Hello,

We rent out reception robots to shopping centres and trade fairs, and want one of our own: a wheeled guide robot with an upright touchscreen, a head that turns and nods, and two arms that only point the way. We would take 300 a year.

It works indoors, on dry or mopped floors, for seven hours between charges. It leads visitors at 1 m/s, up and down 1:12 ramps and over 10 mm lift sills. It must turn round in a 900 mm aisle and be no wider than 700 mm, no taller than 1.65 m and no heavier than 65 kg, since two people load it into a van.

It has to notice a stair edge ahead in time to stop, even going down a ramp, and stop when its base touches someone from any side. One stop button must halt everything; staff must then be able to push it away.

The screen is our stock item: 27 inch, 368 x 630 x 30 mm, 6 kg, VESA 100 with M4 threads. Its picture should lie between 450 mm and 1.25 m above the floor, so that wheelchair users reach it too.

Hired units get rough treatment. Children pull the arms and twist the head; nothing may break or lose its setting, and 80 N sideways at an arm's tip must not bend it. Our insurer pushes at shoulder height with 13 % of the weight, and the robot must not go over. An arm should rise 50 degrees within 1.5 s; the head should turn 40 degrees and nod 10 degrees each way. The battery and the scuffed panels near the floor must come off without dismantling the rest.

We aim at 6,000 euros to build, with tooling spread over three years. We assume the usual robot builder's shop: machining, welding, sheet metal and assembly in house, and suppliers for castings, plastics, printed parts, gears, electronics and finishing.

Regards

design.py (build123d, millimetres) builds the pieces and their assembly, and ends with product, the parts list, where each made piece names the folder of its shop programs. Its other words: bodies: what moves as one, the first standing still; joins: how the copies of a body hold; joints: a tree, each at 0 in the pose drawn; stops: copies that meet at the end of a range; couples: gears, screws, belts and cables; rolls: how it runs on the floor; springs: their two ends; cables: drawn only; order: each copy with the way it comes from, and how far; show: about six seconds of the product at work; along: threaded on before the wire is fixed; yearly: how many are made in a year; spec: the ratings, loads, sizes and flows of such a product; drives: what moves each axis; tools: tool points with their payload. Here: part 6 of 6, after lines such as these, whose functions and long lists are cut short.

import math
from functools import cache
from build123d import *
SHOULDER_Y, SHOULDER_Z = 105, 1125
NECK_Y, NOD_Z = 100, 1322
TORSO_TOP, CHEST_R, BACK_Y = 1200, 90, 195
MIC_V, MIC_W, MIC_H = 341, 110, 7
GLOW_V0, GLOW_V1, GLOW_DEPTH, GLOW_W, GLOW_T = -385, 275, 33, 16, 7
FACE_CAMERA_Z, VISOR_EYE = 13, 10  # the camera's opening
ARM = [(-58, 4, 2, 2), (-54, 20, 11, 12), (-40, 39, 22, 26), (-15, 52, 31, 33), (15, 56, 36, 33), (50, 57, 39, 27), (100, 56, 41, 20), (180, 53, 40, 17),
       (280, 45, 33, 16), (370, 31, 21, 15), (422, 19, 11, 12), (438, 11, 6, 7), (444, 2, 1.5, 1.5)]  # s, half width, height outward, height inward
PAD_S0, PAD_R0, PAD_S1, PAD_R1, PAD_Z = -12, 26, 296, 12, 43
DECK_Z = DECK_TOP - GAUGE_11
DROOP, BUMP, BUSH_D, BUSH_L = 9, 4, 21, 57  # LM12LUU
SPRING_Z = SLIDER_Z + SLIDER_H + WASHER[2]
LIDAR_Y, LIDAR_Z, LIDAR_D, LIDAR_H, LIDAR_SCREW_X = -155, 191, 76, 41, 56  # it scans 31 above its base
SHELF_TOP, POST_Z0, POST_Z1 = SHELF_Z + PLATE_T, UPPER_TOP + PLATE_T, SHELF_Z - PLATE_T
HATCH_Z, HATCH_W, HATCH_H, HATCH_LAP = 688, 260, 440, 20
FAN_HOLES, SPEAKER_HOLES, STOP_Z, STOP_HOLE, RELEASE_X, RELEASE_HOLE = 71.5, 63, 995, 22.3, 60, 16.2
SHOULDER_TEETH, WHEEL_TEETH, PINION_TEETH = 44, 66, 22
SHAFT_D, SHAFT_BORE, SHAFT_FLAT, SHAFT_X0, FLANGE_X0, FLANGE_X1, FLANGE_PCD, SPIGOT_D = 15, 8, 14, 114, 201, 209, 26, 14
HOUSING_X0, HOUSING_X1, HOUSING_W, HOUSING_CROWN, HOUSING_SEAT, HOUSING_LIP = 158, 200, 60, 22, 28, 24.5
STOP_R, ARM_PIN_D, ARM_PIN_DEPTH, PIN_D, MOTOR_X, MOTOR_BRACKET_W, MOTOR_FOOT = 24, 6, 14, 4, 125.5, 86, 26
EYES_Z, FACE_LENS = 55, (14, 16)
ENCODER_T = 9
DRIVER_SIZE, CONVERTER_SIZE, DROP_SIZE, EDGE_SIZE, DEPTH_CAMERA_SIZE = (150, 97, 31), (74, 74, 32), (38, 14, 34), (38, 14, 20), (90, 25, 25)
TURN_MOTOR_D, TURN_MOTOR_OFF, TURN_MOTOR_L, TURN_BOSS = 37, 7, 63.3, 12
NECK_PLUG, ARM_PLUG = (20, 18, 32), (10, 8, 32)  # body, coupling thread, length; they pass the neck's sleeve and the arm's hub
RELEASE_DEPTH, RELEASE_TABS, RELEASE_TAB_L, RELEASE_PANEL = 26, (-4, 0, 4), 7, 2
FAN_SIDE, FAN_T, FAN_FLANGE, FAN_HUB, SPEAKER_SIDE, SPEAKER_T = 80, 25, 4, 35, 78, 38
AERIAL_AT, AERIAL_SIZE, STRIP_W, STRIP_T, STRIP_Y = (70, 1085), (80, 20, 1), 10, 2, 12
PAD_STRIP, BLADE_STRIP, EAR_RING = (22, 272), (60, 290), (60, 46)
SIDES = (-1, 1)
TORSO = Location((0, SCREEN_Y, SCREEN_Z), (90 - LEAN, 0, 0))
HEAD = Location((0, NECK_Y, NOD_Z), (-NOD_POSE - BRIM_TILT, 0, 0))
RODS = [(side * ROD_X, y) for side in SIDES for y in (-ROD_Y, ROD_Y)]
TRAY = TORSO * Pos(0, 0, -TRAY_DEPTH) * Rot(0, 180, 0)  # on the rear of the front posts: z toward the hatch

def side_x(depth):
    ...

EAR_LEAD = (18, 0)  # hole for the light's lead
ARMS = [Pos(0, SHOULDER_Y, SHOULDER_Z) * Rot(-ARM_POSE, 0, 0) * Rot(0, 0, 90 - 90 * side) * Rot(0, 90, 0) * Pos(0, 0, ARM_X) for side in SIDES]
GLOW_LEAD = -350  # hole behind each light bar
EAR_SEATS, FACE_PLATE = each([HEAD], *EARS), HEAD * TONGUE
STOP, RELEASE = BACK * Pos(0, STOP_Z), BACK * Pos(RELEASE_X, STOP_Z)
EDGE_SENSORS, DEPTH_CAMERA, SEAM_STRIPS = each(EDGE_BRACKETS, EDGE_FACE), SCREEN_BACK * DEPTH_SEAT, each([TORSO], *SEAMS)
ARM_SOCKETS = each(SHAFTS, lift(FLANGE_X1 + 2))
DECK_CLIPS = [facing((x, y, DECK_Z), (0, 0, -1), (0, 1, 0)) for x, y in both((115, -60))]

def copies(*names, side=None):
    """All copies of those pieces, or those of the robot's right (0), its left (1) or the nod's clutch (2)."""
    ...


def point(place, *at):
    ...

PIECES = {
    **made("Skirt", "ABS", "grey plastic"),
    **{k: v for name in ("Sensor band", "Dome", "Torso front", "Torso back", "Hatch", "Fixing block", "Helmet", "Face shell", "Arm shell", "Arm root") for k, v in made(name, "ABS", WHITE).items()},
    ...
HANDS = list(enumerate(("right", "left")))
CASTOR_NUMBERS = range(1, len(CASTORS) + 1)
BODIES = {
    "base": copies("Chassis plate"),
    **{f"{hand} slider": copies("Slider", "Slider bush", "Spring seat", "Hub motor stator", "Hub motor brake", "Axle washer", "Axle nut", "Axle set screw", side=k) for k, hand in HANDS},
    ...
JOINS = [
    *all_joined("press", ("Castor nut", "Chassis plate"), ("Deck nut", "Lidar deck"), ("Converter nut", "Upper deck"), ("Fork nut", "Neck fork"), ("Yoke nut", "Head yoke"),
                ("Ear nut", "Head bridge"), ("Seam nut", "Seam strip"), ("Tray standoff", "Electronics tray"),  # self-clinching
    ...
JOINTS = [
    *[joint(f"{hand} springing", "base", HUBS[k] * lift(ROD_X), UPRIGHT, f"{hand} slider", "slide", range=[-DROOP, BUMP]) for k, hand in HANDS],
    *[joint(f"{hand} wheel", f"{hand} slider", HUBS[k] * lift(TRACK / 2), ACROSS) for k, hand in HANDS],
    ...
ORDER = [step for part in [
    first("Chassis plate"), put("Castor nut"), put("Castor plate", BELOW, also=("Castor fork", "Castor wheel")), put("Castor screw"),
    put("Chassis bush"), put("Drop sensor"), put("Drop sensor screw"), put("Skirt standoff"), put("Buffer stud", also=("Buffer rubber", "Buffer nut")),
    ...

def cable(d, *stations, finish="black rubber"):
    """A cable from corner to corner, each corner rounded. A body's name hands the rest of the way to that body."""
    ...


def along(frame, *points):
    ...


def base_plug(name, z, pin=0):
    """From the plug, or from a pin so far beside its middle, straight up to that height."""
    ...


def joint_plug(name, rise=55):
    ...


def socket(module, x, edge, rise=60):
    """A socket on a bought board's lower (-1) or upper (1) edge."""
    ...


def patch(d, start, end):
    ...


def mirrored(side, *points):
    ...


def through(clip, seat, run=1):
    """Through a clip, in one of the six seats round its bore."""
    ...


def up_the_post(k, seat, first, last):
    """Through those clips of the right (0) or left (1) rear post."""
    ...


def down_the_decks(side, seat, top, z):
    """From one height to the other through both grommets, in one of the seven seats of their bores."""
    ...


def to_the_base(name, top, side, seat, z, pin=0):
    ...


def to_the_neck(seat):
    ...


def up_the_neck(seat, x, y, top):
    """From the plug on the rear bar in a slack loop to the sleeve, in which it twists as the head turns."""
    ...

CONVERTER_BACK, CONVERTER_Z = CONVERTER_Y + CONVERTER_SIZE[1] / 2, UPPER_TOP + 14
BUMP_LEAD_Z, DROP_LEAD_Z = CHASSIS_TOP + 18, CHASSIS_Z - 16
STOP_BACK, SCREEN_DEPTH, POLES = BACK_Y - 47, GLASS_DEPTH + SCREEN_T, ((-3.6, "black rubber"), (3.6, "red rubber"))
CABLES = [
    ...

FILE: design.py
    *[cable(3, *to_the_base(f"{hand} drop", 300 - 26 * k, side, 3 * (1 - k) + 6 * k, 110), *mirrored(side, (2, 235, 110), *[(x, y, DROP_LEAD_Z) for x, y in ((2, 235), (80, 235), (80, 253))]))
      for side, (k, hand) in zip(SIDES, HANDS)],
    *[cable(3, *base_plug(f"{hand} edge", 318 - 46 * k), *mirrored(side, (75, 116, 318 - 46 * k), (118, 100, 258), (118, -145, 262)),
            *along(EDGE_SENSORS[k], (0, 28, -25), (0, 28, 10), (0, EDGE_SIZE[1] / 2, 10)))
      for side, (k, hand) in zip(SIDES, HANDS)],
    # power beside the right post, data beside the left
    cable(7, *base_plug("converter", 286), (-124, 116, 286), (-124, 40, 272), (-124, -80, 272), (-70, -115, CONVERTER_Z), (-10, -115, CONVERTER_Z), (-10, CONVERTER_BACK, CONVERTER_Z), finish="red rubber"),
    cable(6, *base_plug("loads", 326), (-115, 160, 326), *up_the_post(0, 0, 0, 0), (-100, 120, 500), *socket("computer", 10, -1, 80)[::-1], finish="red rubber"),
    cable(5, *base_plug("joints", 298), (-118, 150, 322), *up_the_post(0, 3, 0, 1), *joint_plug("supply", 85)[::-1], finish="red rubber"),
    cable(4, *base_plug("stop", 296), (116, 162, 330), *up_the_post(1, 1, 0, 2), (60, 122, 982), (5, 122, 982), (5, STOP_BACK, 982)),
    cable(3, *base_plug("release", 290), (120, 164, 324), *up_the_post(1, 5, 0, 2), (70, 130, STOP_Z + 30), (-RELEASE_X, 130, STOP_Z + 30), *along(RELEASE, (0, 0, -55), (0, 0, -RELEASE_DEPTH - RELEASE_TAB_L))),
    cable(4, *base_plug("bus", 300), (116, 156, 334), *up_the_post(1, 3, 0, 0), (100, 120, 500), *socket("computer", -50, -1, 80)[::-1]),
    cable(4, (19, LIDAR_Y + 33, 198), (28, -110, 198), (112, -110, 196), *through(DECK_CLIPS[1], 4), (112, 90, 180), *down_the_decks(1, 1, 180, 300), *up_the_post(1, 4, 0, 0), (100, 130, 505),
          *socket("computer", -30, -1, 90)[::-1]),
    # torso
    patch(4, socket("computer", -60, 1), socket("interface", 10, -1)),
    patch(4, socket("computer", 10, 1), socket("interface", -15, -1)),
    patch(3, socket("computer", 30, 1), socket("amplifier", 0, -1)),
    patch(3, socket("interface", 42, 1), socket("amplifier", -6, 1)),
    patch(4, socket("computer", 55, 1, 80), joint_plug("bus", 80)),
    cable(5, *joint_plug("stop", 70), (40, 105, 940), (-5, 120, 1008), (-5, STOP_BACK, 1008), finish="yellow rubber"),
    cable(5, *socket("interface", -40, -1), *along(TRAY, (-135, -128, 60)), *along(TORSO, (135, -128, -SCREEN_DEPTH))),
    cable(4, *socket("computer", 68, 1, 50), *along(TRAY, (135, -162, 50)), *along(TORSO, (-135, -162, -SCREEN_DEPTH)), finish="red rubber"),
    cable(4, *socket("computer", -66, -1, 50), *along(TRAY, (-130, -335, 50)), *along(DEPTH_CAMERA, *[(x, 0, DEPTH_CAMERA_SIZE[2] / 2) for x in (130, DEPTH_CAMERA_SIZE[0] / 2)])),
    cable(3, *socket("interface", -42, 1, 45), *along(TRAY, (-160, -20, 45)), *along(TORSO, (160, 200, -78), (160, 235, -54), (160, 336, -54), (110, 339, -13), (MIC_W / 2 + 10, 339, -13))),
    *[entry for side, (k, hand) in zip(SIDES, HANDS) for entry in (
        cable(3, *socket("amplifier", -6 * side, -1, 75), *mirrored(side, (50, 110, HATCH_Z - 135), (50, BACK_Y - SPEAKER_T, HATCH_Z - 135))),
        cable(2.5, *joint_plug(f"{hand} fan", 70), *mirrored(side, (50, 140, 765), (50, 182, 765), (50, 182, HATCH_Z + 105))),
        cable(1.5, *socket("interface", -12 - 6 * side, 1, 100), *mirrored(side, (70, 140, 950), (70, 184, 1020), (70, 184, 1060), (70, 190.5, 1078))),
        cable(3, *joint_plug(f"{hand} bar", 42), *along(TORSO, *mirrored(side, (165, -30, -124), (165, GLOW_LEAD, -100), (165, GLOW_LEAD, -GLOW_DEPTH), (side_x(GLOW_DEPTH), GLOW_LEAD, -GLOW_DEPTH)))),
        cable(3, *joint_plug(f"{hand} motor"), *up_the_post(k, 0, 2, 2), *mirrored(side, (58, 133, 1015), (58, 133, 1091), (70, 10, 1091), (MOTOR_X - 18, 10, 1091))),
        cable(3, *joint_plug(f"{hand} encoder"), *up_the_post(k, 2, 2, 2), *mirrored(side, (64, 143, 1015), (64, 143, 1175),
              *[(HOUSING_X0 - ENCODER_T / 2, SHOULDER_Y, z) for z in (1175, SHOULDER_Z + 26)])),
        cable(2.5, *joint_plug(f"{hand} arm", 62), *up_the_post(k, 3, 2, 2), *mirrored(side, (58, 140, 1010), (58, 140, SHOULDER_Z), (80, SHOULDER_Y, SHOULDER_Z), (SHAFT_X0, SHOULDER_Y, SHOULDER_Z)),
              f"{hand} arm", point(ARM_SOCKETS[k], 0, 0, -8)),
        cable(2.5, f"{hand} arm", point(ARM_SOCKETS[k], 0, 0, ARM_PLUG[2] + 2.5), *along(ARMS[k], (0, 0, PAD_Z + 2.5), (PAD_STRIP[0], 0, PAD_Z + 1.5))),
        cable(1.5, f"{hand} arm", *along(ARMS[k], (PAD_STRIP[0], 3, PAD_Z + 1.5), (9, 3, PAD_Z + 2), (9, 9, 16), (36, 9, 16), (50, 0, 16), (50, 0, -8), (BLADE_STRIP[0] + 8, STRIP_Y * side, -4))),
        cable(2.5, *joint_plug(f"{hand} ear", 70), *to_the_neck(k)),
        cable(2.5, *up_the_neck(k, 2 * side, 0, 1280), (10 * side, 65, 1300), "head", *along(HEAD, (35 * side, -48, 0), (70 * side, -40, -2)),
              *along(EAR_SEATS[1 - k], (EAR_LEAD[0], 0, -20), (EAR_LEAD[0], 0, 12), (EAR_RING[1] / 2, 14, STRIP_T))))],
    cable(3, *joint_plug("turn motor", 62), *up_the_post(0, 4, 2, 2), (-52, 144, 1015), (-52, 144, 1145), (-35, 49, 1145), (0, 49, 1145), (0, 49, SHELF_TOP + TURN_MOTOR_L)),
    cable(3, *joint_plug("turn encoder", 62), *up_the_post(1, 4, 2, 2), (52, 144, 1015), (52, 144, 1114.5), (30, 165, 1114.5), (0, 165, 1114.5), (0, NECK_Y + 33, 1114.5)),
    # head
    cable(3, *joint_plug("nod motor", 62), *to_the_neck(2)),
    cable(3, *joint_plug("nod encoder", 70), *to_the_neck(3)),
    *[cable(3.5, *socket("interface", x, 1, 85), *to_the_neck(seat)) for x, seat in ((14, 4), (28, 5))],
    cable(3, *up_the_neck(2, 2, 6, 1286), (2, 165, 1286), (22, 166, 1286)),
    cable(3, *up_the_neck(3, -6, 3, 1266), (-31.5, NECK_Y, 1280), (-31.5, NECK_Y, NOD_Z - 22)),
    cable(3.5, *up_the_neck(4, -3, -6, 1275), (-5, 62, 1310), "head", *along(FACE_PLATE, (0, EYES_Z, -30), (0, EYES_Z, 0))),

    cable(3.5, *up_the_neck(5, 3, -6, 1270), (4, 60, 1295), "head", *along(FACE_PLATE, (0, FACE_CAMERA_Z, -22), (0, FACE_CAMERA_Z, 0))),
]

product = {
    "name": "Mall reception and guide robot",
    "yearly": 300,
    "pieces": PIECES,
    "bodies": BODIES,
    "joins": JOINS,
    "joints": JOINTS,
    "stops": [stop for k, hand in HANDS for stop in (
        {"joint": f"{hand} springing", "at": -DROOP, "between": [f"Slider-{k + 1}", "Chassis plate-1"]},
        {"joint": f"{hand} springing", "at": BUMP, "between": [f"Spring seat-{2 * k + 1}", f"Guide rod-{2 * k + 1}"]})],
    "couples": [
        *[{"follows": f"{hand} pinion", "drive": f"{hand} shoulder", "ratio": -1, "between": [f"Shoulder pinion-{k + 1}", f"Clutch gear-{k + 1}"]} for k, hand in HANDS],
        {"follows": "turn pinion", "drive": "head turn", "ratio": -WHEEL_TEETH / PINION_TEETH, "between": ["Turn pinion-1", "Neck gear-1"]},
        {"follows": "nod pinion", "drive": "head nod", "ratio": -WHEEL_TEETH / PINION_TEETH, "between": ["Head pinion-1", "Nod gear-1"]}],
    "springs": [{"copy": f"Wheel spring-{k + 1}", "from": [f"{HANDS[k // 2][1]} slider", [x, y, SPRING_Z]], "to": ["base", [x, y, DECK_Z]]} for k, (x, y) in enumerate(RODS)],
    "rolls": {"along": [0, -1, 0], "wheels": [*[[f"{hand} wheel", f"Tyre-{k + 1}"] for k, hand in HANDS], *[[f"castor wheel {k}", f"Castor wheel-{k}"] for k in CASTOR_NUMBERS]]},
    "drives": [  # the clutches set the peak of shoulders and head
        *[{"joint": f"{hand} wheel", "by": copies("Hub motor stator", "Hub motor rotor", side=k), "rated": 4, "peak": 10, "speed": 820, "brake": True} for k, hand in HANDS],
        *[{"joint": f"{hand} shoulder", "by": copies("Shoulder motor", "Shoulder motor shaft", side=k), "rated": 3.3, "peak": 4, "speed": 48} for k, hand in HANDS],
        {"joint": "head turn", "by": copies("Turn motor", "Turn motor shaft"), "rated": 1.9, "peak": 2.6, "speed": 56},
        {"joint": "head nod", "by": copies("Nod motor", "Nod motor shaft"), "rated": 1.4, "peak": 2.8, "speed": 48}],
    "tools": [{"on": f"Arm shell-{k + 1}", "at": point(ARMS[k], ARM[-1][0], 0, 0), "payload_kg": 0} for k, hand in HANDS],  # the arms only point
    "cables": CABLES,
    "order": ORDER,
    "show": [
        {"move": {"roll": 500}, "seconds": 1.5},
        {"move": {"head nod": -20, "head turn": -35, "right shoulder": 50}, "seconds": 1.5},
        {"move": {"head nod": -5, "head turn": 35, "right shoulder": -10, "left shoulder": 50}, "seconds": 1.8},
        {"move": {"head nod": 0, "head turn": 0, "right shoulder": 0, "left shoulder": 0, "roll": 800}, "seconds": 1.5}],
    "spec": {
        "grams": 58000,
        "size": [610, 564, 1500], "volts": 25.2, "watts": 105, "run_hours": 7,
        "mates": [["Screen plate-1", "VESA 100"]],
    },
}
